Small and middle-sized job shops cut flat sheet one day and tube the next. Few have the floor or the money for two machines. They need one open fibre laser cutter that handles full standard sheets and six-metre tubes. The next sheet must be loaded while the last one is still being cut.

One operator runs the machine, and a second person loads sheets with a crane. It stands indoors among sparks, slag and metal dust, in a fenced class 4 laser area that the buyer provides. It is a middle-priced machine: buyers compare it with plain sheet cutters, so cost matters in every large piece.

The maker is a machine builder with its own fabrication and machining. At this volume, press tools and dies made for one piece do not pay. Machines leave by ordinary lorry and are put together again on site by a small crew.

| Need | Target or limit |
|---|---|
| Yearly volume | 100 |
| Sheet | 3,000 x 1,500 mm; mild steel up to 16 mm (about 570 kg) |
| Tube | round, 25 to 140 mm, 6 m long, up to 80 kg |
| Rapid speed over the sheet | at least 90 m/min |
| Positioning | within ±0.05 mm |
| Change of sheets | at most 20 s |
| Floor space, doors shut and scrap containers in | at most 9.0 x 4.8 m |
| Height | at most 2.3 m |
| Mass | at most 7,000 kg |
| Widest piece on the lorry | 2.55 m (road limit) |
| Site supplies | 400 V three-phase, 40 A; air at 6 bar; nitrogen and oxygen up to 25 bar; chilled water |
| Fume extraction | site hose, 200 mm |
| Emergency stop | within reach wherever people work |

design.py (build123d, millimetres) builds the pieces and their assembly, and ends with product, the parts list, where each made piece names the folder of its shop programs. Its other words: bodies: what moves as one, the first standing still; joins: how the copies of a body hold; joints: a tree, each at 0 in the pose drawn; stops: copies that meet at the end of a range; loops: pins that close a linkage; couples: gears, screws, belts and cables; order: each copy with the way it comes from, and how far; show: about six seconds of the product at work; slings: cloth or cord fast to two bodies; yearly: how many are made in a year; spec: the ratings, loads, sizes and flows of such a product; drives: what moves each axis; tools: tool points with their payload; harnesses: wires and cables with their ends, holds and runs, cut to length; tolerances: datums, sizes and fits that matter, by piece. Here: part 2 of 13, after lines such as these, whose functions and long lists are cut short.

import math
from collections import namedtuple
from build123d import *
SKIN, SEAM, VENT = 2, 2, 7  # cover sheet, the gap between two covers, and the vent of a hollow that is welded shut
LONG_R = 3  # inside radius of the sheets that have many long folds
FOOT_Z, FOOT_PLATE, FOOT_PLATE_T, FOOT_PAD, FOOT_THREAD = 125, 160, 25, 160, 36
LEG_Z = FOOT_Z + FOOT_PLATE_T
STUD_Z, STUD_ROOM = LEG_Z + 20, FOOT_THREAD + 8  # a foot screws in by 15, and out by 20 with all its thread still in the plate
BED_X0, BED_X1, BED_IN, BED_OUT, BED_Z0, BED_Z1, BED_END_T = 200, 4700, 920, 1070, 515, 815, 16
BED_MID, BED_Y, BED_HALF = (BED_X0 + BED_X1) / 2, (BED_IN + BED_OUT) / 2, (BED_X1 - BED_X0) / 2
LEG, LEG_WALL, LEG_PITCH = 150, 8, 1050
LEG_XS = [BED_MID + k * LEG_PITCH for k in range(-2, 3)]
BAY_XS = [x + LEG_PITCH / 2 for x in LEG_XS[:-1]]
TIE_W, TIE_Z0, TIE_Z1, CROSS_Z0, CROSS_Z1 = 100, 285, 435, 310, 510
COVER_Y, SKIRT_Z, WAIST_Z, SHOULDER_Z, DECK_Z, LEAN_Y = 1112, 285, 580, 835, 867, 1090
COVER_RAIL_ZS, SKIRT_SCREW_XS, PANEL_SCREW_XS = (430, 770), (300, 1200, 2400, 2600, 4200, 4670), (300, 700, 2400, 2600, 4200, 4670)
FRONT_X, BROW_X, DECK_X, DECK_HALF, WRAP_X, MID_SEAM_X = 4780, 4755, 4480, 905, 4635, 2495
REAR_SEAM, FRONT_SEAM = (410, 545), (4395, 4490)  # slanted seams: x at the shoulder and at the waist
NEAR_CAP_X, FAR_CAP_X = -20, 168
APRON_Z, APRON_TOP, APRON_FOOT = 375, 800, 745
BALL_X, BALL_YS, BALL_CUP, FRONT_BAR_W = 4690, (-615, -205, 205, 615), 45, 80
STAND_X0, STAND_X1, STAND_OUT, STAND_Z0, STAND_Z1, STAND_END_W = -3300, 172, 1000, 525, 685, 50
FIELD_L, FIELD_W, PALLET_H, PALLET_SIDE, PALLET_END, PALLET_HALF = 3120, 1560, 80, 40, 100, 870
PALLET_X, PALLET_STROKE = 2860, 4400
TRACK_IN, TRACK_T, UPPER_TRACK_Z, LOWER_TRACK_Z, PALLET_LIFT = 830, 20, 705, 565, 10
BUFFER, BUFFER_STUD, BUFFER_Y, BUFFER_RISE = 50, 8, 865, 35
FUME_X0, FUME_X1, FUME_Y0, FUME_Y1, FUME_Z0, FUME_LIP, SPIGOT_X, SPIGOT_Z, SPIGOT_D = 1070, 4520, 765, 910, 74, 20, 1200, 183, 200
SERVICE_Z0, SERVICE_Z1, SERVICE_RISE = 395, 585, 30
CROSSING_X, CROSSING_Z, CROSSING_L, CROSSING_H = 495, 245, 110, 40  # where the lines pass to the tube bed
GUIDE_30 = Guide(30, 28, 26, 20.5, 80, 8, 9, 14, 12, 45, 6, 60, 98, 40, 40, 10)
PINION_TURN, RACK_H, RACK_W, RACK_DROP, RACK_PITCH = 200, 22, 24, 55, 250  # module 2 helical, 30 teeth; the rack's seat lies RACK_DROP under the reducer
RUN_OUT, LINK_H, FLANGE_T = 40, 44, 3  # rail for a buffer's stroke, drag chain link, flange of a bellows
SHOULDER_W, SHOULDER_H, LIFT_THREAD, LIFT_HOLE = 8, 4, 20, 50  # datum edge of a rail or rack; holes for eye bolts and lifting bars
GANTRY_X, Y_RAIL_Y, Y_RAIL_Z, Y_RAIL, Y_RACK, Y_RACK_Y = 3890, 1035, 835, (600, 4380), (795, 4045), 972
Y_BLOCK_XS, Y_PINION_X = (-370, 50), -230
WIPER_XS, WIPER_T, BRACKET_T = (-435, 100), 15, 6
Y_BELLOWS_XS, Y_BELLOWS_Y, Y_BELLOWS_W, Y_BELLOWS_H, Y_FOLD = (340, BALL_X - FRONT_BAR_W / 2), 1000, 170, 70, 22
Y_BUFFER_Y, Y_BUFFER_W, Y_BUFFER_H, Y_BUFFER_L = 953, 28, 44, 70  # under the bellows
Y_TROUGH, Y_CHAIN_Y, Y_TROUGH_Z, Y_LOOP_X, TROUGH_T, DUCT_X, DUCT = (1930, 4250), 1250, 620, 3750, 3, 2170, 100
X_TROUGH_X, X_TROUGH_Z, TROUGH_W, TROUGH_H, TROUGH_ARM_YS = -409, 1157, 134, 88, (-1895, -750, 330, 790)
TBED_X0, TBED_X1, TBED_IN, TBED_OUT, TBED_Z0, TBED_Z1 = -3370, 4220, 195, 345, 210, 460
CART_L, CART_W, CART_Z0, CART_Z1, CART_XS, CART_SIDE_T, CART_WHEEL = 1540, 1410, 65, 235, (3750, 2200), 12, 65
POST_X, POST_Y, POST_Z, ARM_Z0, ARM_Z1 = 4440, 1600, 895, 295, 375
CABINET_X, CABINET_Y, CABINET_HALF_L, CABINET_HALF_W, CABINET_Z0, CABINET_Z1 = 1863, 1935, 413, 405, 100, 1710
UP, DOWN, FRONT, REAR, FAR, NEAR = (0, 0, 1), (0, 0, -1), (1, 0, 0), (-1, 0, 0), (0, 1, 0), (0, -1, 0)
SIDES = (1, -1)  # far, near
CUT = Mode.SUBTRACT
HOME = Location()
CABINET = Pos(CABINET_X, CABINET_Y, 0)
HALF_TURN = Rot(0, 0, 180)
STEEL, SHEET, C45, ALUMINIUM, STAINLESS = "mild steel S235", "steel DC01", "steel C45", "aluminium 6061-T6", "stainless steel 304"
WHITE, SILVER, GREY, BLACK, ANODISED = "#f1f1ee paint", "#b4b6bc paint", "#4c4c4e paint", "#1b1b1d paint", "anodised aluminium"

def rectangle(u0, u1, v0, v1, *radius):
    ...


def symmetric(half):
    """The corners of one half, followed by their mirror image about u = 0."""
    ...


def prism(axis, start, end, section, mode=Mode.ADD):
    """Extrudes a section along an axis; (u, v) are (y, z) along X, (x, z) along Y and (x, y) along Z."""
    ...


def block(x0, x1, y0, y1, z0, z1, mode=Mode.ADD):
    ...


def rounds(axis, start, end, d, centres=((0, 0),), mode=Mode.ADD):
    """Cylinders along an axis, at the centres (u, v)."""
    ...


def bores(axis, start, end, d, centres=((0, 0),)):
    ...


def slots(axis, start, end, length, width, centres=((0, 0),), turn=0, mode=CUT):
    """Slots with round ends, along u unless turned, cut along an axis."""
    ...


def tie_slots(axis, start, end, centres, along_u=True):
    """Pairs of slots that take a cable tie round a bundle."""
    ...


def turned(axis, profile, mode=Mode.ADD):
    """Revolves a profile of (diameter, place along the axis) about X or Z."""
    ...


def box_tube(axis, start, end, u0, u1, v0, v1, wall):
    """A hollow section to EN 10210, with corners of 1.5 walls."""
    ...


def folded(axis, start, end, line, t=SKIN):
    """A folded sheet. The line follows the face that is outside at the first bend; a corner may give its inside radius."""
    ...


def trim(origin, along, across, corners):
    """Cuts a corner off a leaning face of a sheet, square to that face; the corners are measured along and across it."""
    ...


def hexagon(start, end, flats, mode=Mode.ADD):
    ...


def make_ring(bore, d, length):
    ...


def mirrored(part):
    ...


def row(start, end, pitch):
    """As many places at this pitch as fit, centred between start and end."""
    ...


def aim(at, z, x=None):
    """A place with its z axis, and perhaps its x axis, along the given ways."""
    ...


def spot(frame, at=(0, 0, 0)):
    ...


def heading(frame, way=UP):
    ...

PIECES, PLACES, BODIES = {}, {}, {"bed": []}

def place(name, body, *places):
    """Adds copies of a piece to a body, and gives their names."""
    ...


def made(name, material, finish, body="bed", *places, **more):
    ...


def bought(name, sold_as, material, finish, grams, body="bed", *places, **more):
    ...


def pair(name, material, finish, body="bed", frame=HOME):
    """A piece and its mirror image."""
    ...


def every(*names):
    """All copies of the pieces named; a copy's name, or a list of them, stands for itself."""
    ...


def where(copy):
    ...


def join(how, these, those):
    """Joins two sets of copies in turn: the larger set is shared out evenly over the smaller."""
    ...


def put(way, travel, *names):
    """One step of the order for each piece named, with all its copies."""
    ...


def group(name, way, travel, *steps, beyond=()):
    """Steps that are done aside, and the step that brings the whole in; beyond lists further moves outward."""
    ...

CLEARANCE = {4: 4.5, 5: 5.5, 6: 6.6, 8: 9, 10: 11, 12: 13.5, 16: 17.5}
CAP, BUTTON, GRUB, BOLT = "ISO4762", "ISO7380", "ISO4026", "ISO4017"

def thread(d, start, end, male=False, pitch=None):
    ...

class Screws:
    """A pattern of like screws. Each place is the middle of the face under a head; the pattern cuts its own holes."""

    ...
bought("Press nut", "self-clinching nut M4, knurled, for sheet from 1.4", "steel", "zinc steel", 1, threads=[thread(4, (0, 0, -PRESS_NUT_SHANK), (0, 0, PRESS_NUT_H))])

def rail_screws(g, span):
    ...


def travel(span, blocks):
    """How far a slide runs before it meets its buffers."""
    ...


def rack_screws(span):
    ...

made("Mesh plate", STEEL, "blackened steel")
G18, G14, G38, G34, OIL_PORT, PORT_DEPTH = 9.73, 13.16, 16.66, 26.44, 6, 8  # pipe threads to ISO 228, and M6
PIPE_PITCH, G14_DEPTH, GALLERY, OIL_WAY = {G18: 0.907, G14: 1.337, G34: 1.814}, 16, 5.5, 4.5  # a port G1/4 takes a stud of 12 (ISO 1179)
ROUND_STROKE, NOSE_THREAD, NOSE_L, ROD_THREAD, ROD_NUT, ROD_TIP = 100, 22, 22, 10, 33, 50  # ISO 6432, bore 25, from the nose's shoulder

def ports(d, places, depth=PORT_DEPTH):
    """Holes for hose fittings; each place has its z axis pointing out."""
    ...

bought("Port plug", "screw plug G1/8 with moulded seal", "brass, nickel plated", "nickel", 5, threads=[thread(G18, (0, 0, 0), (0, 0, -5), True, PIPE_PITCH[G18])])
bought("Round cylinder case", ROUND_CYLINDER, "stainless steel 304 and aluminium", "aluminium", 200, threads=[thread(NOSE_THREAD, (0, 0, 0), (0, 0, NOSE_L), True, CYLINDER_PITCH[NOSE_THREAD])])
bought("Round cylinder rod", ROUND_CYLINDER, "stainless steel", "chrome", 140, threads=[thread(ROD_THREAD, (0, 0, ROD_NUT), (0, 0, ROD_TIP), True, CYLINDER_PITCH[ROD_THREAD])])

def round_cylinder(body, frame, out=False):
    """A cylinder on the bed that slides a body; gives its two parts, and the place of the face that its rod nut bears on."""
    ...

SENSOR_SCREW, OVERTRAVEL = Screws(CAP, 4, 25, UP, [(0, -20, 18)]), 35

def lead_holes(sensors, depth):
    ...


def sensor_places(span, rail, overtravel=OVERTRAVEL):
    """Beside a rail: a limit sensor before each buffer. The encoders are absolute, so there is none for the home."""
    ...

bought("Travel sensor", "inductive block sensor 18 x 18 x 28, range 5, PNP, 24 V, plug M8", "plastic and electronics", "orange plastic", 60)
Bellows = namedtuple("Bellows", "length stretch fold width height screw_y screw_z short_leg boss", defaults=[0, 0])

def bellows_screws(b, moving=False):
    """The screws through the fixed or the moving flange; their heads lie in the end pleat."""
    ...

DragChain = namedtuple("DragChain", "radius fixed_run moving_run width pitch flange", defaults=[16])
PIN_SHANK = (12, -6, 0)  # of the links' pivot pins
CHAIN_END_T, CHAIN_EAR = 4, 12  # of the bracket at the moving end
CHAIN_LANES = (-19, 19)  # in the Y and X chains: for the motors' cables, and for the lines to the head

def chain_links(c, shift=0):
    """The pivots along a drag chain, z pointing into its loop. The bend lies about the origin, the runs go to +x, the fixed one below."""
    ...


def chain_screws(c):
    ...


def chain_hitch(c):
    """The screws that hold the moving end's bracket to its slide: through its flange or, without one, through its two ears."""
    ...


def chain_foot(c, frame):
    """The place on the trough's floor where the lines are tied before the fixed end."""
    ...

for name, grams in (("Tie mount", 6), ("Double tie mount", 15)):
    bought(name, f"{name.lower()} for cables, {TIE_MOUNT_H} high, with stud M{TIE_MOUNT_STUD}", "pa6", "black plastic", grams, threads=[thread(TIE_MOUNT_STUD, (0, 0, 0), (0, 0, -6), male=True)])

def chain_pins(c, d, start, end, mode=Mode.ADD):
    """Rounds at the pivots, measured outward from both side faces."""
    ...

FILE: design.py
def make_drag_chain(c):
    def band(high, wide, mode):
        out, inner = c.radius + high / 2, c.radius - high / 2
        with BuildSketch(mode=Mode.PRIVATE) as side:
            with BuildLine():
                Polyline((0, -out), (c.fixed_run, -out), (c.fixed_run, -inner), (0, -inner))
                ThreePointArc((0, -inner), (-inner, 0), (0, inner))
                Polyline((0, inner), (c.moving_run, inner), (c.moving_run, out), (0, out))
                ThreePointArc((0, out), (-out, 0), (0, -out))
            make_face()
        prism("Y", -wide / 2, wide / 2, side.sketch, mode)

    with BuildPart() as chain:
        band(LINK_H, c.width, Mode.ADD)
        band(LINK_H - 8, c.width - 16, CUT)
        with Locations(*chain_links(c, 0.5)):  # windows between the cross bars
            Box(0.45 * c.pitch, c.width - 16, LINK_H + 10, mode=CUT)
        block(c.fixed_run - 40, c.fixed_run, 8 - c.width / 2, c.width / 2 - 8, -c.radius, LINK_H - c.radius, CUT)
        chain_screws(c).clear()
        chain_pins(c, *PIN_SHANK, CUT)
    return chain.part


def make_drag_chain_pins(c):
    with BuildPart() as pins:
        chain_pins(c, 34, 0, 2)
        chain_pins(c, *PIN_SHANK)
    return pins.part


def make_drag_chain_end(c):
    back = c.radius + LINK_H / 2
    with BuildPart() as bracket:
        if c.flange:
            block(c.moving_run - CHAIN_END_T, c.moving_run, -c.width / 2, c.width / 2, back, back + c.flange)
        else:
            for s in SIDES:
                block(c.moving_run - 2 * CHAIN_EAR, c.moving_run, s * c.width / 2, s * (c.width / 2 + CHAIN_EAR), back - CHAIN_END_T, back)
        chain_hitch(c).clear()
    return bracket.part


def drag_chain(name, c, body, moves, frame, way, distance, pins=True):
    """Places a drag chain, its links with the fixed end and its end bracket with the slide; gives the steps that lay it in and screw both its ends on."""
    sold_as = f"nylon cable carrier {LINK_H - 8} x {c.width - 16} inside, R {c.radius:g}"  # the links roll with the slide; drawn as one piece
    parts = bought(name, sold_as, "pa6 glass filled", "black plastic", 1.7 * (c.fixed_run + c.moving_run + math.pi * c.radius), body, frame)
    parts += bought(f"{name} end", sold_as, "pa6 glass filled", "black plastic", 2 + c.flange / 2, moves, frame)
    if pins:
        parts += bought(f"{name} pins", sold_as, "pa6 glass filled", "#e6c928 plastic", 4.5 * len(chain_links(c)), body, frame)
    return put(way, distance, parts) + chain_screws(c).fit(body, frame) + chain_hitch(c).fit(moves, frame)


def make_grommet(hole, panel, length=0):
    """For a round hole, or a slot whose centres lie length apart, in a panel under z = 0."""
    with BuildPart() as grommet:
        for d, start, end, mode in ((hole + 3, -panel - 2, -panel, Mode.ADD), (hole, -panel, 0, Mode.ADD), (hole + 8, 0, 2, Mode.ADD), (hole - 8, -panel - 2, 2, CUT)):
            if length:
                slots("Z", start, end, length + d, d, mode=mode)
            else:
                rounds("Z", start, end, d, mode=mode)
    return grommet.part


def make_foot_plate(ys=(0,)):
    with BuildPart() as plate:
        prism("Z", 0, FOOT_PLATE_T, rectangle(-FOOT_PLATE / 2, FOOT_PLATE / 2, min(ys) - FOOT_PLATE / 2, max(ys) + FOOT_PLATE / 2, 12))
        bores("Z", 0, FOOT_PLATE_T, FOOT_THREAD, [(0, y) for y in ys])
    return plate.part


def make_levelling_foot():
    with BuildPart() as foot:
        turned("Z", [(0, 0), (FOOT_PAD, 0), (FOOT_PAD, 16), (FOOT_PAD - 20, 24), (70, 28), (54, 38), (54, 92), (FOOT_THREAD, 92), (FOOT_THREAD, STUD_Z), (0, STUD_Z)])
        hexagon(FOOT_Z - 18, FOOT_Z, 55)
    return foot.part


made("Foot plate", STEEL, BLACK)
bought("Levelling foot", "steel machine foot M36 with lock nut, pad 160, 2500 kg", "steel", "black paint", 5500, threads=[thread(FOOT_THREAD, (0, 0, FOOT_Z), (0, 0, STUD_Z), male=True)])


def feet(points):
    """Foot plates on levelling feet; gives the plates, and the steps that screw the feet in."""
    plates = place("Foot plate", "bed", *[Pos(x, y, FOOT_Z) for x, y in points])
    studs = place("Levelling foot", "bed", *[Pos(x, y, 0) for x, y in points])
    return plates, put(DOWN, 60, studs)


def make_buffer():
    with BuildPart() as buffer:
        turned("Z", [(0, -10), (BUFFER_STUD, -10), (BUFFER_STUD, 0), (45, 0), (45, BUFFER - 10), (33, BUFFER), (0, BUFFER)])
    return buffer.part


for name, finish in (("Buffer", "#e6c928 plastic"), ("Black buffer", "black rubber")):
    bought(name, f"polyurethane end buffer 45 x {BUFFER} with stud M{BUFFER_STUD}" + ", black" * (name != "Buffer"), "rubber PU", finish, 110, threads=[thread(BUFFER_STUD, (0, 0, 0), (0, 0, -10), male=True)])


def make_panel_device(head_d, rise):
    """A button for a hole of 22.3 (IEC 60947-5-1), with its contact block behind the panel."""
    with BuildPart() as device:
        turned("Z", [(0, -45), (21, -45), (21, -14), (22, -14), (22, 0), (29.5, 0), (29.5, 0.3 * rise), (22, 0.3 * rise), (22, 0.5 * rise),
                     (head_d, 0.5 * rise), (head_d, 0.85 * rise), (head_d - 8, rise), (0, rise)])
    return device.part


def make_device_nut():
    with BuildPart() as nut:
        turned("Z", [(22, -6), (29, -6), (29, 0), (22, 0)])
    return nut.part


DEVICE_HOLE, DEVICE_THREAD = 22.3, [thread(22, (0, 0, 0), (0, 0, -14), male=True, pitch=1.5)]
bought("Stop button", "mushroom emergency stop 22 mm, twist release, 2 NC, 24 V", "pa6", "red plastic", 56, threads=DEVICE_THREAD)
bought("Device nut", "fixing ring M22 x 1.5", "pa6", "grey plastic", 4, threads=[thread(22, (0, 0, 0), (0, 0, -6), pitch=1.5)])


def panel_device(name, body, frame, panel):
    return put(heading(frame), 50, place(name, body, frame)) + put(heading(frame, DOWN), 45, place("Device nut", body, frame * Pos(0, 0, -panel)))


# ---------------------------------------------------------------- Main bed

TRACK_X1 = PALLET_X + FIELD_L / 2
FRONT_STOP_X, FRONT_STOP_Y, FRONT_STOP_T = TRACK_X1 + PALLET_END + BUFFER, 240, 25
BUFFER_ZS = [z + PALLET_LIFT + BUFFER_RISE for z in (LOWER_TRACK_Z, UPPER_TRACK_Z)]
LINK_XS, LINK_T, LINK_H, LINK_REACH, LINK_SET = (LEG_XS[0], LEG_XS[3]), 10, 50, 100, 5  # two angles of the tube bed are screwed to these legs
LINK_AT, LINK_SCREWS = aim((0, -LEG / 2, TBED_Z0), DOWN), Screws(CAP, 10, 20, NEAR, [(s * 40, -LEG / 2 - LINK_T, TBED_Z0 - 28) for s in SIDES])
STAND_SCREWS = Screws(CAP, 12, 25, REAR, [(STAND_X1, 1040, z) for z in (560, 650)])
Y_RAILS = [Pos(Y_RAIL[0], s * Y_RAIL_Y, Y_RAIL_Z) for s in SIDES]
Y_RACKS = [Pos(sum(Y_RACK) / 2, Y_RACK_Y, Y_RAIL_Z), Pos(sum(Y_RACK) / 2, -Y_RACK_Y, Y_RAIL_Z) * HALF_TURN]
Y_SENSORS, LIFT_EYES = sensor_places(Y_RAIL, Y_RAILS[0]), [(BED_MID + s * 2000, Y_RAIL_Y - 25) for s in SIDES]
Y_RANGE, Y_STOP_L = travel(Y_RAIL, [GANTRY_X + x for x in Y_BLOCK_XS]), 60
WIPER_FACES = (WIPER_XS[0], WIPER_XS[1] + WIPER_T)
Y_STOP_XS = [GANTRY_X + end + face - s * (Y_BUFFER_L + Y_STOP_L / 2) for end, face, s in zip(Y_RANGE, WIPER_FACES, SIDES)]
CHUTE_T, CHUTE_TOP, CHUTE_KNEE, CHUTE_GAP = 3, LOWER_TRACK_Z - TRACK_T - 3, BED_Z0 + 10, TIE_W / 2 + SEAM
SHIELD_HALF = FIELD_W / 2 + 20  # 21 inside the flanges of the lower pallet's wheels
DECK_END, REAR_SLOPE, LOW_BEAM_Z1 = PALLET_X - FIELD_L / 2, 38, CROSS_Z0 + TIE_W  # the deck ends where the cutting field begins


def make_side_beam():
    with BuildPart() as beam:
        box_tube("X", -BED_HALF, BED_HALF, -BED_OUT, -BED_IN, BED_Z0, BED_Z1, 10)
        bores("Z", BED_Z1 - 20, BED_Z1, LIFT_THREAD + 2, [(x - BED_MID, -y) for x, y in LIFT_EYES])
        lead_holes([PLACES["Side beam"][0].inverse() * sensor for sensor in Y_SENSORS], Y_RAIL_Z - BED_Z0)
    return beam.part


LEG_WINDOW = rectangle(-TIE_W / 2 - 0.5, TIE_W / 2 + 0.5, TIE_Z0, TIE_Z1 + 1, 9)


def make_bed_leg():
    with BuildPart() as leg:
        box_tube("Z", LEG_Z, BED_Z0, -LEG / 2, LEG / 2, -LEG / 2, LEG / 2, LEG_WALL)
        prism("X", -LEG, LEG, LEG_WINDOW, CUT)
    return leg.part


def make_link_leg():
    with BuildPart() as leg:
        add(make_bed_leg())
        LINK_SCREWS.tap()
    return leg.part


def make_side_tie():
    """Runs through the five legs of a side."""
    with BuildPart() as tie:
        box_tube("X", LEG_XS[0] - LEG / 2, LEG_XS[-1] + LEG / 2, -TIE_W / 2, TIE_W / 2, TIE_Z0, TIE_Z1, 6)
    return tie.part


def make_cross_beam(top=CROSS_Z1):
    with BuildPart() as beam:
        box_tube("Y", -BED_IN, BED_IN, -TIE_W / 2, TIE_W / 2, CROSS_Z0, top, 8)
        bores("Z", CROSS_Z0, CROSS_Z0 + 10, VENT)
    return beam.part


def make_low_cross_beam():
    return make_cross_beam(LOW_BEAM_Z1)


def make_bed_end_plate():
    with BuildPart() as plate:
        block(-BED_END_T / 2, BED_END_T / 2, BED_IN, BED_OUT, BED_Z0, BED_Z1)
        STAND_SCREWS.at(Pos(BED_END_T / 2 - BED_X0, 0, 0)).tap()
    return plate.part


def make_bed_track():
    with BuildPart() as track:
        block(BED_X0 - BED_END_T, TRACK_X1 + PALLET_END, 0, BED_IN - TRACK_IN, -TRACK_T, 0)
    return track.part


def shoulder(span, y, z):
    """The edge that a rail or rack is pushed against."""
    block(*span, y, y + SHOULDER_W, z, z + SHOULDER_H)


def make_far_rail_pad(master=True):
    """Welded on as a rough bar; its seat, edges and holes are milled on the finished, stress-relieved bed."""
    with BuildPart() as pad:
        block(*Y_BELLOWS_XS, Y_RAIL_Y - 65, Y_RAIL_Y + 25, BED_Z1, Y_RAIL_Z)
        shoulder(Y_RACK, Y_RACK_Y + RACK_H, Y_RAIL_Z)
        for screws in (rail_screws(GUIDE_30, Y_RAIL).at(Y_RAILS[0]), rack_screws(Y_RACK).at(Y_RACKS[0])):
            screws.tap(through=45)
        bores("Z", BED_Z1, Y_RAIL_Z, LIFT_THREAD, LIFT_EYES)
        if master:
            shoulder(Y_RAIL, Y_RAIL_Y + GUIDE_30.width / 2, Y_RAIL_Z)
            SENSOR_SCREW.at(*Y_SENSORS).tap()
            lead_holes(Y_SENSORS, Y_RAIL_Z - BED_Z1)
    return pad.part


def make_near_rail_pad():
    return mirrored(make_far_rail_pad(master=False))


def make_y_stop():
    with BuildPart() as stop:
        block(-Y_STOP_L / 2, Y_STOP_L / 2, -15, 15, BED_Z1, BED_Z1 + 45)
    return stop.part


Y_BELLOWS_SIZE = (Y_FOLD, Y_BELLOWS_W, Y_BELLOWS_H, (Y_BELLOWS_W - Y_FOLD) / 2, 35)
Y_REAR_BELLOWS = Bellows(GANTRY_X + WIPER_FACES[0] - Y_BELLOWS_XS[0], Y_RANGE[1], *Y_BELLOWS_SIZE)
Y_FRONT_BELLOWS = Bellows(Y_BELLOWS_XS[1] - GANTRY_X - WIPER_FACES[1], -Y_RANGE[0], *Y_BELLOWS_SIZE)
Y_BELLOWS_ENDS = [[Pos(x, s * Y_BELLOWS_Y, BED_Z1) * turn for s in SIDES] for x, turn in zip(Y_BELLOWS_XS, (HOME, HALF_TURN))]


def make_way_end_plate():
    with BuildPart() as plate:
        block(-BRACKET_T, 0, -Y_BELLOWS_W / 2, Y_BELLOWS_W / 2, 0, DECK_Z - SKIN - BED_Z1)
        bellows_screws(Y_REAR_BELLOWS).tap()
    return plate.part


def make_rear_deck():
    with BuildPart() as deck:
        block(BED_X0 - BED_END_T, DECK_END, 5 - BED_IN, BED_IN - 5, CROSS_Z1, CROSS_Z1 + 3)
    return deck.part


def make_rear_shield():
    """Carries the deck's edge, and leads the slag of the field's rear strip over the low cross beam into the rear cart."""
    knee, edge = DECK_END + 20, LEG_XS[1] + TIE_W / 2
    with BuildPart() as shield:
        folded("Y", -BED_IN, BED_IN, [(DECK_END - 30, CROSS_Z1), (knee, CROSS_Z1), (edge, CROSS_Z1 - (edge - knee) * math.tan(math.radians(REAR_SLOPE)))], CHUTE_T)
    return shield.part


def slag_chute(side, edge, *beyond):
    """Runs along the three bays from a side beam down to its edge, and is notched for the cross beams."""
    knee = (side * BED_IN, CHUTE_KNEE)
    folded("X", LEG_XS[1] + CHUTE_GAP, LEG_XS[-1] - CHUTE_GAP, [(side * BED_IN, CHUTE_TOP), knee, edge, *beyond], CHUTE_T)
    slope = Vector(0, *edge) - Vector(0, *knee)
    for x in LEG_XS[2:4]:
        trim((x, *knee), slope, FRONT, rectangle(16, 2 * slope.length, -CHUTE_GAP, CHUTE_GAP))


def make_far_slag_chute():
    """Its return lies on the fume duct, so that each bay's windows draw through the scrap cart from under the sheet."""
    with BuildPart() as chute:
        slag_chute(1, (CART_W / 2 - 20, CROSS_Z0 + CHUTE_T), (FUME_Y0 + 20, CROSS_Z0 + CHUTE_T))
    return chute.part


def make_near_slag_chute():
    """Reaches down to the carts' rim."""
    with BuildPart() as chute:
        slag_chute(-1, (12 - CART_W / 2, CART_Z1 + 3))
    return chute.part


def make_beam_shield():
    half = TIE_W / 2 + 3
    with BuildPart() as shield:
        folded("Y", -SHIELD_HALF, SHIELD_HALF, [(-half, CROSS_Z1 - 35), (-half, CROSS_Z1 + 2), (0, LOWER_TRACK_Z), (half, CROSS_Z1 + 2), (half, CROSS_Z1 - 35)], 3)
    return shield.part


STRIP_T = 1.5
BALLS = [(BALL_X, y) for y in BALL_YS]
FASCIA_SCREWS = Screws(BUTTON, 5, 10, UP, [(BALL_X, y, DECK_Z + STRIP_T) for y in (-820, 820)])


def make_front_bar():
    with BuildPart() as bar:
        box_tube("Y", 6 - LEAN_Y, LEAN_Y - 6, BALL_X - FRONT_BAR_W / 2, BALL_X + FRONT_BAR_W / 2, BED_Z1, DECK_Z - SKIN, 5)
        bores("Z", DECK_Z - 20, DECK_Z, BALL_CUP - 0.04, BALLS)
        FASCIA_SCREWS.tap()
        bellows_screws(Y_FRONT_BELLOWS).at(*Y_BELLOWS_ENDS[1]).tap()
    return bar.part


made("Side beam", STEEL, BLACK, "bed", Pos(BED_MID, 0, 0) * HALF_TURN, Pos(BED_MID, 0, 0))
BED_LEGS = [copy for s in SIDES for x in LEG_XS for copy in made("Link leg" if s < 0 and x in LINK_XS else "Bed leg", STEEL, BLACK, "bed", Pos(x, s * BED_Y, 0))]
made("Side tie", STEEL, BLACK, "bed", *[Pos(0, s * BED_Y, 0) for s in SIDES])
made("Cross beam", STEEL, BLACK, "bed", *[Pos(x, 0, 0) for x in LEG_XS if x != LEG_XS[1]])
made("Low cross beam", STEEL, BLACK, "bed", Pos(LEG_XS[1], 0, 0))
made("Bed end plate", STEEL, BLACK, "bed", *[Pos(BED_X0 - BED_END_T / 2, 0, 0) * turn for turn in (HOME, HALF_TURN)])
made("Bed track", STEEL, BLACK, "bed", *[Pos(0, y, z) for y in (TRACK_IN, -BED_IN) for z in (LOWER_TRACK_Z, UPPER_TRACK_Z)])
RAIL_PADS = made("Far rail pad", STEEL, BLACK, "bed", HOME) + made("Near rail pad", STEEL, BLACK, "bed", HOME)
made("Way end plate", STEEL, BLACK, "bed", *Y_BELLOWS_ENDS[0])
made("Y stop", STEEL, BLACK, "bed", *[Pos(x, s * Y_BUFFER_Y, 0) for s in SIDES for x in Y_STOP_XS])
made("Rear deck", STEEL, BLACK, "bed", HOME)
made("Rear shield", STEEL, BLACK, "bed", HOME)
made("Far slag chute", STEEL, BLACK, "bed", HOME)
made("Near slag chute", STEEL, BLACK, "bed", HOME)
made("Beam shield", STEEL, BLACK, "bed", *[Pos(x, 0, 0) for x in LEG_XS[2:4]])
made("Front bar", STEEL, BLACK, "bed", HOME)
CROSS_BEAMS = sorted(every("Cross beam", "Low cross beam"), key=lambda beam: spot(where(beam)))
BED_FOOT_PLATES, BED_FEET = feet([(x, s * BED_Y) for s in SIDES for x in LEG_XS])

for legs, tie in ((BED_LEGS[5 * k:][:5], every("Side tie")[k]) for k in range(2)):
    join("weld", legs, tie)
    join("weld", CROSS_BEAMS, legs)
join("weld", "Far slag chute", "Side beam-1")
join("weld", "Near slag chute", "Side beam-2")
for welded in (BED_LEGS, "Bed end plate", "Bed track", RAIL_PADS, "Way end plate", "Y stop", "Front bar"):
    join("weld", welded, "Side beam")
join("weld", BED_FOOT_PLATES, BED_LEGS)
join("weld", "Rear deck", [CROSS_BEAMS[0], "Rear shield-1"])
join("weld", "Rear shield", BED_LEGS[1::len(LEG_XS)])
join("weld", "Beam shield", CROSS_BEAMS[2:4])

UNDERFRAME_STEPS = put(UP, 400, BED_FOOT_PLATES, BED_LEGS) + put(FRONT, 2 * BED_HALF, "Side tie") + put(UP, 400, CROSS_BEAMS)
BED_STEPS = put(UP, 400, "Far slag chute", "Near slag chute", "Rear shield", "Rear deck", "Beam shield", "Side beam", "Bed end plate", "Bed track", RAIL_PADS, "Way end plate", "Y stop", "Front bar")


# ---------------------------------------------------------------- Bed covers

WAIST_ROWS, COVER_SLOT = (-15, 15), 7.5
CABLE_RAIL_XS, CABLE_RAIL_Y, CABLE_RAIL_Z, RAIL_T = [DUCT_X + 430 * (k + 0.5) for k in range(-4, 6)], BED_OUT + 19, 503, 3
OIL_TIE_XS, OIL_TIE_Z = (1340, 1650, 1960), 532
SKIRT_SCREW_ZS, PANEL_SCREW_ZS = [(z, WAIST_Z + waist) for z, waist in zip(COVER_RAIL_ZS, WAIST_ROWS)]
SERVICE_XS, TROUGH_BRACKET_XS, TROUGH_BRACKET_T = SKIRT_SCREW_XS[:2], SKIRT_SCREW_XS[3:5], 5
BRACKET_SCREW_ZS = (*SKIRT_SCREW_ZS, PANEL_SCREW_ZS[1])
BRACKET_HOLES = [(x, z) for xs, zs in ((SERVICE_XS, SKIRT_SCREW_ZS), (TROUGH_BRACKET_XS, BRACKET_SCREW_ZS)) for x in xs for z in zs]
COVER_HOLES = [(x, z) for xs, z in zip((SKIRT_SCREW_XS, PANEL_SCREW_XS), COVER_RAIL_ZS) for x in xs] + [(PANEL_SCREW_XS[0], PANEL_SCREW_ZS[1])]
FAR_COVER_HOLES = sorted({*COVER_HOLES, *BRACKET_HOLES})
SLOTTED_XS = [x for x in SKIRT_SCREW_XS + PANEL_SCREW_XS if abs(x - MID_SEAM_X) > LEG_PITCH and x < WRAP_X]
FAR_COVER_SCREWS = Screws(BUTTON, 5, 12, FAR, [(x, COVER_Y + TROUGH_BRACKET_T * ((x, z) in BRACKET_HOLES), z) for x, z in FAR_COVER_HOLES])
NEAR_COVER_SCREWS = Screws(BUTTON, 5, 12, NEAR, [(x, -COVER_Y, z) for x, z in COVER_HOLES])
PANEL_Z, SKIRT_TOP = WAIST_Z + SEAM / 2, WAIST_Z - SEAM / 2
SIDE_LINE = [(COVER_Y, PANEL_Z), (COVER_Y, SHOULDER_Z), (LEAN_Y, DECK_Z)]
CAP_LINE = SIDE_LINE + [(DECK_HALF, DECK_Z), (DECK_HALF, BED_Z1 - 5)]
SHOULDER, LEAN = (0, COVER_Y, SHOULDER_Z), Vector(0, LEAN_Y - COVER_Y, DECK_Z - SHOULDER_Z)


def make_cover_rail(rows=(0,)):
    with BuildPart() as rail:
        box_tube("X", BED_X0, BED_X1, BED_OUT, COVER_Y - SKIN, -30, 30, 5)
        bores("Y", COVER_Y - 10, COVER_Y, NEAR_COVER_SCREWS.m, [(x, z) for x in sorted({*SKIRT_SCREW_XS, *PANEL_SCREW_XS}) for z in rows])
    return rail.part


def make_waist_rail():
    return make_cover_rail(WAIST_ROWS)


def make_cable_rail():
    with BuildPart() as rail:
        block(CABLE_RAIL_XS[0] - 20, CABLE_RAIL_XS[-1] + 20, BED_OUT, COVER_Y - 2 * SKIN, CABLE_RAIL_Z - RAIL_T, CABLE_RAIL_Z)
        tie_slots("Z", CABLE_RAIL_Z - RAIL_T, CABLE_RAIL_Z, [(x, CABLE_RAIL_Y) for x in CABLE_RAIL_XS])
    return rail.part


def cover_holes(holes=COVER_HOLES, face=COVER_Y):
    bores("Y", -face, face, CLEARANCE[NEAR_COVER_SCREWS.m], holes)


def cover_slots(holes):
    """Round holes at the middle seam locate a long cover; the others are slotted along the bed, within the screws' heads."""
    cover_holes([(x, z) for x, z in holes if x not in SLOTTED_XS])
    slots("Y", BED_OUT, COVER_Y, COVER_SLOT, CLEARANCE[NEAR_COVER_SCREWS.m], [(x, z) for x, z in holes if x in SLOTTED_XS])


def seam(xs, side):
    """The edge of a side cover, from the waist upward."""
    shoulder, waist = (x + side * SEAM / 2 for x in xs)
    return [(waist, WAIST_Z), (shoulder, SHOULDER_Z - 5), (shoulder, DECK_Z + 5)]


def make_side_cover(rear, front, holes=COVER_HOLES):
    with BuildPart() as cover:
        folded("X", 0, FRONT_X, SIDE_LINE)
        prism("Y", DECK_HALF, COVER_Y + 1, rear + front[::-1], Mode.INTERSECT)
        cover_slots(holes)
    return cover.part


def make_far_rear_panel():
    return make_side_cover(seam(REAR_SEAM, 1), seam((MID_SEAM_X, MID_SEAM_X), -1))


def make_far_front_panel(holes=FAR_COVER_HOLES):
    return make_side_cover(seam((MID_SEAM_X, MID_SEAM_X), 1), seam(FRONT_SEAM, -1), holes)


def make_far_cheek():
    end, brow = FRONT_X - 1, BROW_X - 1
    with BuildPart() as cheek:
        add(make_side_cover(seam(FRONT_SEAM, 1), [(end, WAIST_Z), (end, DECK_Z + 5)]))
        trim(SHOULDER, LEAN, FRONT, [(SKIN, end), (LEAN.length, brow), (LEAN.length + 5, brow), (LEAN.length + 5, end)])
    return cheek.part


def make_rear_cap(start):
    with BuildPart() as cap:
        folded("X", start, REAR_SEAM[1], CAP_LINE)
        prism("Y", 0, COVER_Y + 1, [(start, DECK_Z + 5), (start, WAIST_Z)] + seam(REAR_SEAM, -1), Mode.INTERSECT)
        trim(SHOULDER, LEAN, FRONT, rectangle(LEAN.length - 6, 300, Y_BELLOWS_XS[0] - 1, REAR_SEAM[1]))
        cover_holes()
    return cap.part


def make_far_rear_cap():
    return make_rear_cap(FAR_CAP_X)


def make_rear_cap_end():
    notch_y, notch_z = BED_OUT - 15, UPPER_TRACK_Z + 7
    with BuildPart() as end:
        prism("X", -SKIN / 2, SKIN / 2, [CAP_LINE[0], *[(*p, 2 * SKIN) for p in CAP_LINE[1:-1]], CAP_LINE[-1],
                                         (BED_IN + 5, CAP_LINE[-1][1]), (BED_IN + 5, notch_z), (notch_y, notch_z), (notch_y, PANEL_Z)])
    return end.part


def make_skirt(start, end, holes=COVER_HOLES, arm=False, cables=False):
    with BuildPart() as skirt:
        folded("X", start + SEAM / 2, end - SEAM / 2, [(COVER_Y, SKIRT_TOP), (COVER_Y, SKIRT_Z), (BED_OUT + 10, SKIRT_Z)])
        cover_slots(holes)
        if arm:
            block(POST_X - 35, POST_X + 35, BED_OUT, COVER_Y, SKIRT_Z, ARM_Z1 + 5, CUT)
        if cables:
            slots("Y", BED_OUT, COVER_Y, 240, 80, [(DUCT_X, CABLE_RAIL_Z)])
            tie_slots("Y", COVER_Y - SKIN, COVER_Y, [(x, OIL_TIE_Z) for x in OIL_TIE_XS])
    return skirt.part


def make_far_rear_skirt():
    return make_skirt(FAR_CAP_X, MID_SEAM_X, FAR_COVER_HOLES, cables=True)


def make_far_front_skirt():
    return make_skirt(MID_SEAM_X, WRAP_X, FAR_COVER_HOLES, arm=True)


def make_near_rear_panel():
    return mirrored(make_far_rear_panel())


def make_near_front_panel():
    return mirrored(make_far_front_panel(COVER_HOLES))


def make_near_cheek():
    return mirrored(make_far_cheek())


def make_near_rear_cap():
    return mirrored(make_rear_cap(NEAR_CAP_X))


def make_near_rear_skirt():
    return mirrored(make_skirt(FAR_CAP_X, MID_SEAM_X))


def make_near_front_skirt():
    return mirrored(make_skirt(MID_SEAM_X, WRAP_X))


def make_end_skirt():
    x0, x1 = WRAP_X + SEAM / 2, FRONT_X - SKIN
    with BuildPart() as skirt:
        folded("Z", SKIRT_Z, SKIRT_TOP, [(x0, COVER_Y), (x1, COVER_Y), (x1, -COVER_Y), (x0, -COVER_Y)])
        prism("X", x0, FRONT_X, symmetric([(APRON_FOOT - 15, APRON_Z + 15), (APRON_TOP - 15, WAIST_Z)]), CUT)
        cover_holes()
    return skirt.part


def make_fascia():
    half, brow = COVER_Y - SKIN, Vector(BROW_X - FRONT_X, 0, DECK_Z - SHOULDER_Z)
    with BuildPart() as fascia:
        folded("Y", -half, half, [(DECK_X, DECK_Z - 40), (DECK_X, DECK_Z, LONG_R), (BROW_X, DECK_Z, LONG_R), (FRONT_X, SHOULDER_Z, LONG_R), (FRONT_X, APRON_Z)])
        prism("X", DECK_X, FRONT_X, symmetric([(APRON_FOOT, APRON_Z), (APRON_TOP, PANEL_Z), (half, PANEL_Z), (half, DECK_Z)]), Mode.INTERSECT)
        for s in SIDES:
            trim((FRONT_X, 0, SHOULDER_Z), brow, (0, s, 0), [(SKIN, half), (SKIN, half - 2), (brow.length - LONG_R, LEAN_Y - 3), (300, LEAN_Y - 3), (300, half)])
            block(FRONT_X - 6, FRONT_X, s * (half - 2), s * half, SHOULDER_Z - 4, SHOULDER_Z + 5, CUT)
            block(DECK_X, Y_BELLOWS_XS[1] + 1, s * DECK_HALF, s * COVER_Y, BED_Z1, DECK_Z, CUT)
        bores("Z", BED_Z1, DECK_Z, BALL_CUP + 1, BALLS)
        FASCIA_SCREWS.clear()
    return fascia.part


def make_far_corner_guard():
    z0, z1, y0 = 645, 712, 880
    with BuildPart() as guard:
        folded("Z", z0, z1, [(FRONT_SEAM[1], COVER_Y + 1), (FRONT_X + 1, COVER_Y + 1), (FRONT_X + 1, y0)], 1)
        prism("X", FRONT_X, FRONT_X + 1, [(y0, z0), (y0 + 50, z1), (y0, z1)], CUT)
    return guard.part


def make_near_corner_guard():
    return mirrored(make_far_corner_guard())


def make_ball_strip():
    with BuildPart() as strip:
        prism("Z", DECK_Z, DECK_Z + STRIP_T, rectangle(BALL_X - 55, BALL_X + 55, -880, 880, 5))
        bores("Z", DECK_Z, DECK_Z + STRIP_T, BALL_CUP + 1, BALLS)
        FASCIA_SCREWS.clear()
    return strip.part


def make_ball_transfer_unit():
    with BuildPart() as ball:
        turned("Z", [(0, -23), (BALL_CUP - 10, -23), (BALL_CUP, -15), (BALL_CUP, 0), (55, 0), (55, 6), (36, 13), (0, 13)])
        with Locations((0, 0, 4)):
            Sphere(15)
    return ball.part


def make_trough_bracket():
    with BuildPart() as bracket:
        folded("X", -40, 40, [(COVER_Y, COVER_RAIL_ZS[0] - 20), (COVER_Y, Y_TROUGH_Z), (Y_CHAIN_Y + TROUGH_W / 2, Y_TROUGH_Z)], TROUGH_BRACKET_T)
        bores("Y", COVER_Y, COVER_Y + TROUGH_BRACKET_T, CLEARANCE[FAR_COVER_SCREWS.m], [(0, z) for z in BRACKET_SCREW_ZS])
    return bracket.part


def trough_line(mid, floor, width=TROUGH_W, height=TROUGH_H, *radius):
    return [(mid - width / 2, floor + height), (mid - width / 2, floor, *radius), (mid + width / 2, floor, *radius), (mid + width / 2, floor + height)]


Y_CHAIN = DragChain(275, 1510, Y_LOOP_X - (GANTRY_X + X_TROUGH_X + TROUGH_W / 2), 100, 90)
Y_CHAIN_AT = Pos(Y_LOOP_X, Y_CHAIN_Y, Y_TROUGH_Z + TROUGH_T + LINK_H / 2 + Y_CHAIN.radius) * HALF_TURN
DUCT_Z = Y_TROUGH_Z - DUCT / 2
DUCT_AT = Pos(DUCT_X - CABINET_X, SKIN - CABINET_HALF_W, DUCT_Z)  # where the cable duct meets the cabinet
SUPPLY_BLOCK, SUPPLY_T, SUPPLY_TIE = Pos(Y_TROUGH[0] + 40, Y_CHAIN_Y - 28, Y_TROUGH_Z + TROUGH_T), 40, (DUCT_X - 55, Y_CHAIN_Y + CHAIN_LANES[1])
SUPPLY_PORTS = dict(zip(("water", "water return", "nitrogen", "oxygen"), [aim((0, s * 15, z), FRONT) for z in (16, 44) for s in SIDES]))


def make_y_trough():
    with BuildPart() as trough:
        folded("X", *Y_TROUGH, trough_line(Y_CHAIN_Y, Y_TROUGH_Z), TROUGH_T)
        prism("Z", Y_TROUGH_Z, Y_TROUGH_Z + TROUGH_T, rectangle(DUCT_X - 40, DUCT_X + 40, Y_CHAIN_Y - 45, Y_CHAIN_Y + 45, 10), CUT)
        chain_screws(Y_CHAIN).at(Y_CHAIN_AT).tap()
        tie_slots("Z", Y_TROUGH_Z, Y_TROUGH_Z + TROUGH_T, [(chain_foot(Y_CHAIN, Y_CHAIN_AT)[0], Y_CHAIN_Y + lane) for lane in CHAIN_LANES] + [SUPPLY_TIE])
        block(Y_TROUGH[0], DUCT_X - 70, Y_CHAIN_Y + TROUGH_W / 2 - 3 * TROUGH_T, Y_CHAIN_Y + TROUGH_W, Y_TROUGH_Z, Y_TROUGH_Z + TROUGH_H, CUT)  # where the fibre comes in
    return trough.part


def make_supply_block():
    """The hoses from the gas bottles and the chiller are screwed into its back."""
    with BuildPart() as supply:
        block(-SUPPLY_T, 0, -30, 30, 0, 60)
        ports(G14, [port * side for port in SUPPLY_PORTS.values() for side in (HOME, aim((0, 0, -SUPPLY_T), DOWN))], G14_DEPTH)
        ports(GALLERY, SUPPLY_PORTS.values(), SUPPLY_T)
    return supply.part


FLIPS = (HOME, Rot(180, 0, 0))
COVER_RAILS = made("Cover rail", STEEL, BLACK, "bed", *[Pos(0, 0, z) * flip for z in COVER_RAIL_ZS for flip in FLIPS])
made("Waist rail", STEEL, BLACK, "bed", *[Pos(0, 0, WAIST_Z) * flip for flip in FLIPS])
made("Cable rail", STEEL, BLACK, "bed", HOME)

SIDE_COVERS = [pair("rear panel", SHEET, GREY), pair("front panel", SHEET, GREY), pair("rear skirt", SHEET, WHITE), pair("front skirt", SHEET, WHITE)]
CHEEKS, REAR_CAPS, CORNER_GUARDS = pair("cheek", SHEET, GREY), pair("rear cap", SHEET, GREY), pair("corner guard", STAINLESS, "#858587 paint")
made("Rear cap end", SHEET, GREY, "bed", Pos(FAR_CAP_X - SKIN / 2, 0, 0), Pos(NEAR_CAP_X - SKIN / 2, 0, 0) * HALF_TURN)
made("End skirt", SHEET, WHITE, "bed", HOME)
made("Fascia", SHEET, GREY, "bed", HOME)
made("Ball strip", STAINLESS, "brushed stainless steel", "bed", HOME)
bought("Ball transfer unit", "ball transfer unit, ball 30, press-in cup 45, 250 kg", "steel", "zinc steel", 265, "bed", *[Pos(x, y, DECK_Z + STRIP_T) for x, y in BALLS])
made("Trough bracket", STEEL, WHITE, "bed", *[Pos(x, 0, 0) for x in TROUGH_BRACKET_XS])
made("Y trough", STEEL, WHITE, "bed", HOME)
made("Cable duct", STEEL, WHITE, "bed", CABINET * DUCT_AT)
made("Duct flange", STEEL, WHITE, "bed", CABINET * DUCT_AT)
made("Supply block", STAINLESS, WHITE, "bed", SUPPLY_BLOCK)
join("weld", COVER_RAILS[:2], BED_LEGS)
join("weld", COVER_RAILS[2:], "Side beam")
join("weld", "Waist rail", "Side beam")
join("weld", "Cable rail", BED_LEGS[1:len(LEG_XS)])
join("weld", "Rear cap end", REAR_CAPS)
join("weld", CHEEKS, "Fascia")
join("glue", CORNER_GUARDS, CHEEKS)
join("press", "Ball transfer unit", "Front bar")
join("weld", every("Trough bracket", "Supply block", "Cable duct"), "Y trough")
join("weld", "Duct flange", "Cable duct")

BED_STEPS += put(FAR, 50, "Cable rail") + put(FRONT, 4600, "Cover rail", "Waist rail")
BED_COVER_STEPS = (
    group("far rear cap", UP, 320, *put(REAR, 20, REAR_CAPS[0], "Rear cap end-1"))
    + group("near rear cap", UP, 320, *put(REAR, 20, REAR_CAPS[1], "Rear cap end-2"))
    + [step for far, near in SIDE_COVERS for step in put(FAR, 40, far) + put(NEAR, 40, near)]
    + put(FRONT, 160, "End skirt")
    + group("fascia", UP, 520, *put(UP, 20, "Fascia"), *put(FAR, 40, CHEEKS[0], CORNER_GUARDS[0]), *put(NEAR, 40, CHEEKS[1], CORNER_GUARDS[1]))
    + put(UP, 40, "Ball strip", "Ball transfer unit") + FASCIA_SCREWS.fit("bed")
    + NEAR_COVER_SCREWS.fit("bed")
    + group("Y trough", FAR, 100, *put(DOWN, 20, "Y trough", "Trough bracket", "Cable duct"), *put(FAR, 20, "Duct flange"), *put(UP, 100, "Supply block")))


# ---------------------------------------------------------------- Fume duct
# Each of the three bays under the pallet has a sliding gate; only the one under the head stands open.
# A gate hangs on its piston rod and rests on a skid at its tail, with room all round; the suction draws it against the wall.
# Unscrewed from the rod and slid GATE_RELEASE past its stroke, it lifts out through two notches in the duct's lip.

GATE_T, GATE_TAB, GATE_NECK, WINDOW_W, WINDOW_H, DAMPER_Y, DAMPER_BRACKET_T, HOSE_EYE, HOSE_EYE_Y, HOSE_EYE_Z = 4, 44, 30, 90, 115, 745, 10, 24, 4, 85
FUME_Z, FUME_R, FUME_HOOD = 185, 4, 56
GATE_Z0, GATE_Z1, GATE_PLAY, EAR_W, EAR_H, EAR_XS, GATE_RELEASE = FUME_Z0 + 8, 228, 2, 40, 38, (100, 560), 60
WINDOW_Z = (GATE_Z0 + GATE_Z1) / 2
GATE_Y, SILL_Y = FUME_Y0 + SKIN + FUME_R, CART_W / 2 + CART_SIDE_T + 7
FUME_WALL_Y = GATE_Y + GATE_T + GATE_PLAY
WINDOW_XS = [GATE_NECK + 30 + WINDOW_W / 2 + 2 * k * ROUND_STROKE for k in range(3)]  # from the gate's tab
DAMPER_XS = [x - WINDOW_XS[1] - ROD_NUT - ROUND_STROKE for x in BAY_XS[1:]]


def make_fume_duct():
    """Its lip keeps the gates in. Its floor has no groove in which slag could lodge, and runs out in a sill that guides the carts."""
    with BuildPart() as duct:
        folded("X", FUME_X0, FUME_X1, [(FUME_Y0, CROSS_Z0 - FUME_HOOD), *rectangle(FUME_Y0, FUME_Y1, CROSS_Z0, FUME_Z0, FUME_R)[:3], (SILL_Y, FUME_Z0)])
        for x in (damper + ROD_NUT + ROUND_STROKE + GATE_RELEASE + ear for damper in DAMPER_XS for ear in EAR_XS):
            prism("Y", FUME_Y0, FUME_Y0 + SKIN, rectangle(x - EAR_W / 2 - 5, x + EAR_W / 2 + 5, FUME_Z, CROSS_Z0 - FUME_LIP, 3), CUT)
        bores("Y", FUME_Y1 - SKIN, FUME_Y1, SPIGOT_D - 2 * SKIN, [(SPIGOT_X, SPIGOT_Z)])
    return duct.part


def fume_windows(x, y0, y1, z):
    for u in WINDOW_XS:
        prism("Y", y0, y1, rectangle(x + u - WINDOW_W / 2, x + u + WINDOW_W / 2, z - WINDOW_H / 2, z + WINDOW_H / 2, 8), CUT)


def make_fume_wall():
    back, z0, z1 = FUME_Y1 - SKIN, FUME_Z0 + SKIN, CROSS_Z0 - SKIN
    with BuildPart() as wall:
        folded("Z", z0, z1, [(FUME_X0, back), (FUME_X0, FUME_WALL_Y), (FUME_X1, FUME_WALL_Y), (FUME_X1, back)])
        prism("X", FUME_X0, FUME_X1, rectangle(FUME_Y0, back, z0, z1, FUME_R), Mode.INTERSECT)
        for x in DAMPER_XS:
            fume_windows(x + ROD_NUT + ROUND_STROKE, FUME_WALL_Y, FUME_WALL_Y + SKIN, WINDOW_Z)
    return wall.part


def make_fume_spigot():
    return make_ring(SPIGOT_D - 2 * SKIN, SPIGOT_D, COVER_Y + 60 - FUME_Y1)  # takes a hose of 200


def make_damper_gate():
    y, tail = GATE_Y + GATE_T - DAMPER_Y, WINDOW_XS[-1] + ROUND_STROKE + WINDOW_W / 2 + 10
    sole, low, high = (z - FUME_Z for z in (FUME_Z0 + SKIN + 0.2, GATE_Z0, GATE_Z1))
    skid = [(tail - EAR_W - 10, low), (tail - EAR_W, sole, 5), (tail - 10, sole, 5), (tail, low)]
    ears = [(x + u, *rest) for x in EAR_XS[::-1] for u, *rest in symmetric([(EAR_W / 2, high), (EAR_W / 2, high + EAR_H, 5)])]
    with BuildPart() as gate:
        folded("Z", -GATE_TAB / 2, GATE_TAB / 2, [(0, -15), (0, y), (GATE_NECK, y)], GATE_T)
        prism("Y", y - GATE_T, y, [(GATE_NECK, low, 5), *skid, (tail, high, 5), *ears, (GATE_NECK, high, 5)])
        fume_windows(0, y - GATE_T, y, WINDOW_Z - FUME_Z)
        bores("X", 0, GATE_T, ROD_THREAD)
    return gate.part


def make_damper_bracket():
    with BuildPart() as bracket:
        prism("X", 0, DAMPER_BRACKET_T, rectangle(-18, FUME_Y0 - DAMPER_Y, FUME_Z0 + SKIN - FUME_Z, CROSS_Z0 - 3 * SKIN - FUME_Z))
        bores("X", 0, DAMPER_BRACKET_T, NOSE_THREAD)
        bores("X", 0, DAMPER_BRACKET_T, HOSE_EYE, [(HOSE_EYE_Y, HOSE_EYE_Z)])
    return bracket.part


made("Fume duct", SHEET, BLACK, "bed", HOME)
made("Fume wall", SHEET, BLACK, "bed", HOME)
made("Fume spigot", SHEET, BLACK, "bed", aim((SPIGOT_X, FUME_Y1, SPIGOT_Z), FAR))
made("Damper bracket", STEEL, BLACK, "bed", *[Pos(x, DAMPER_Y, FUME_Z) for x in DAMPER_XS])
made("Damper gate", STAINLESS, "stainless steel")
join("weld", every("Fume wall", "Fume spigot", "Damper bracket", CROSS_BEAMS[1:4]), "Fume duct")
FUME_STEPS, DAMPER_STEPS = put(FRONT, FUME_X1 - FUME_X0, "Fume duct", "Fume wall") + put(FAR, 20, "Fume spigot") + put(NEAR, 60, "Damper bracket"), []
for bay, x in zip(("rear", "middle", "front"), DAMPER_XS):
    cylinder, tab = round_cylinder(f"{bay} damper", aim((x, DAMPER_Y, FUME_Z), FRONT, FAR), out=bay == "front")
    release = x + ROD_NUT + ROUND_STROKE + GATE_RELEASE - spot(tab)[0]
    DAMPER_STEPS.append({"put": place("Damper gate", f"{bay} damper", Pos(tab.position)), "path": [[release, 0, 0], [0, 0, FUME_LIP + SKIN], [0, -300, 0], [FRONT_X + 400 - x, 0, 0]]})
    DAMPER_STEPS.append({"put": cylinder, "path": [[-ROD_TIP - ROUND_STROKE - 5, 0, 0], [0, -300, 0], [FRONT_X + 400 - x, 0, 0]]})
UNDERFRAME_STEPS += group("fume duct", DOWN, 20, *FUME_STEPS, beyond=[(0, -500, 0)])


# ---------------------------------------------------------------- Air and oil supply
# The units hang on a plate at the far side, each with its back on y = 0.

SERVICE_Y = COVER_Y + SERVICE_RISE + TROUGH_BRACKET_T
VALVE_TERMINAL, AIR_UNIT, OIL_PUMP = Pos(CROSSING_X, SERVICE_Y, 520), Pos(790, SERVICE_Y, 520), Pos(1040, SERVICE_Y, 555)
VALVE_XS = row(-76, 76, 19)
VALVE_PORTS = [[aim((x, y, -45), DOWN) for y in (11, 31)] for x in VALVE_XS]
TERMINAL_INLETS = [aim((s * 95, 26, 0), (s, 0, 0)) for s in SIDES]
CHUCK_REGULATOR, REGULATOR_OUTLET = Pos(spot(VALVE_TERMINAL * TERMINAL_INLETS[1])), aim((-48, 0, 0), REAR)
AIR_UNIT_PORTS = [aim((s * 60, 26, 0), (s, 0, 0)) for s in SIDES]  # in, out
OIL_PUMP_PORTS = [aim((-80, 45, 30), REAR), aim((38, 25, 30), FRONT)]  # to the tube carriage, to the gantry
TERMINAL_SCREWS = Screws(BUTTON, 5, 12, FAR, [(s * 105, 6, s * 30) for s in SIDES])
AIR_UNIT_SCREWS = Screws(BUTTON, 5, 10, FAR, [(0, 4, s * 35) for s in SIDES])
OIL_PUMP_SCREWS = Screws(BUTTON, 5, 12, FAR, [(s * 98.5, 6, 0) for s in SIDES])
OIL_METER_HALF, LINE_METER_HALF = 62, 71
OIL_METER_SCREWS, LINE_METER_SCREWS = (Screws(CAP, 4, 25, UP, [(s * (half - 12), 0, 18) for s in SIDES]) for half in (OIL_METER_HALF, LINE_METER_HALF))
OIL_METER_INLET, OIL_METER_PORTS = aim((0, -10, 9), NEAR), [aim((x, 0, 18), UP) for x in row(-45, 45, 18)]
LINE_METER_ENDS, LINE_METER_PORTS = [aim((s * LINE_METER_HALF, 0, 9), (s, 0, 0)) for s in SIDES], [aim((x, 0, 18), UP) for x in row(-54, 54, 18)]
SERVICE_UNITS = {"Valve terminal": TERMINAL_SCREWS.at(VALVE_TERMINAL), "Air service unit": AIR_UNIT_SCREWS.at(AIR_UNIT), "Oil pump": OIL_PUMP_SCREWS.at(OIL_PUMP)}
CROSSING_FLOOR, CROSSING_TIE_YS = CROSSING_Z - CROSSING_H / 2, (880, 300, -300, -880)
CROSSING_LANES = [CROSSING_X + k * 32 for k in (-1, 0, 1)]  # for cables, for the lines to the tube carriage, and for the cylinders' hoses


def make_service_plate():
    (x0, x1), top = SERVICE_XS, COVER_Y + SERVICE_RISE
    with BuildPart() as plate:
        folded("Z", SERVICE_Z0, SERVICE_Z1, [(x0 - 20, COVER_Y), (x0 + 30, COVER_Y), (x0 + 30, top), (x1 - 30, top), (x1 - 30, COVER_Y), (x1 + 20, COVER_Y)], TROUGH_BRACKET_T)
        cover_holes(BRACKET_HOLES, COVER_Y + TROUGH_BRACKET_T)
        for screws in SERVICE_UNITS.values():
            screws.tap()
    return plate.part


def make_valve_terminal():
    with BuildPart() as terminal:
        block(-95, 95, 0, 42, -45, 45)
        block(-115, 115, 0, 6, -45, 45)
        for x in VALVE_XS:
            prism("X", x - 9, x + 9, [(42, -45), (72, -45), (72, 30), (80, 30), (80, 70), (42, 70)])
        block(-28, 28, 10, 26, 45, 51)  # D-sub socket of the coils
        rounds("Z", 45, 80, 18, [(s * 75, 21) for s in SIDES])  # silencers
        rounds("Z", 70, 100, 16, [(VALVE_XS[0], 51)])  # knob of the regulator plate under the front chuck's valve
        rounds("Y", 72, 92, 27, [(VALVE_XS[0], -15)])  # its gauge
        ports(G18, sum(VALVE_PORTS, []))
        ports(G14, TERMINAL_INLETS)
        TERMINAL_SCREWS.clear()
    return terminal.part


def make_chuck_regulator():
    """Sets the rear chuck's grip: 300 N on each jaw for each bar. Its swivel stud is screwed into the valve terminal's gallery."""
    with BuildPart() as regulator:
        rounds("X", 0, PORT_DEPTH - 1, G14)
        rounds("X", -8, 0, 18)
        block(spot(REGULATOR_OUTLET)[0], -8, -18, 18, -22, 18)
        rounds("Z", 18, 70, 30, [(-28, 0)])  # locking knob
        rounds("Y", 18, 40, 40, [(-28, 0)])  # gauge
        ports(G14, [REGULATOR_OUTLET])
    return regulator.part
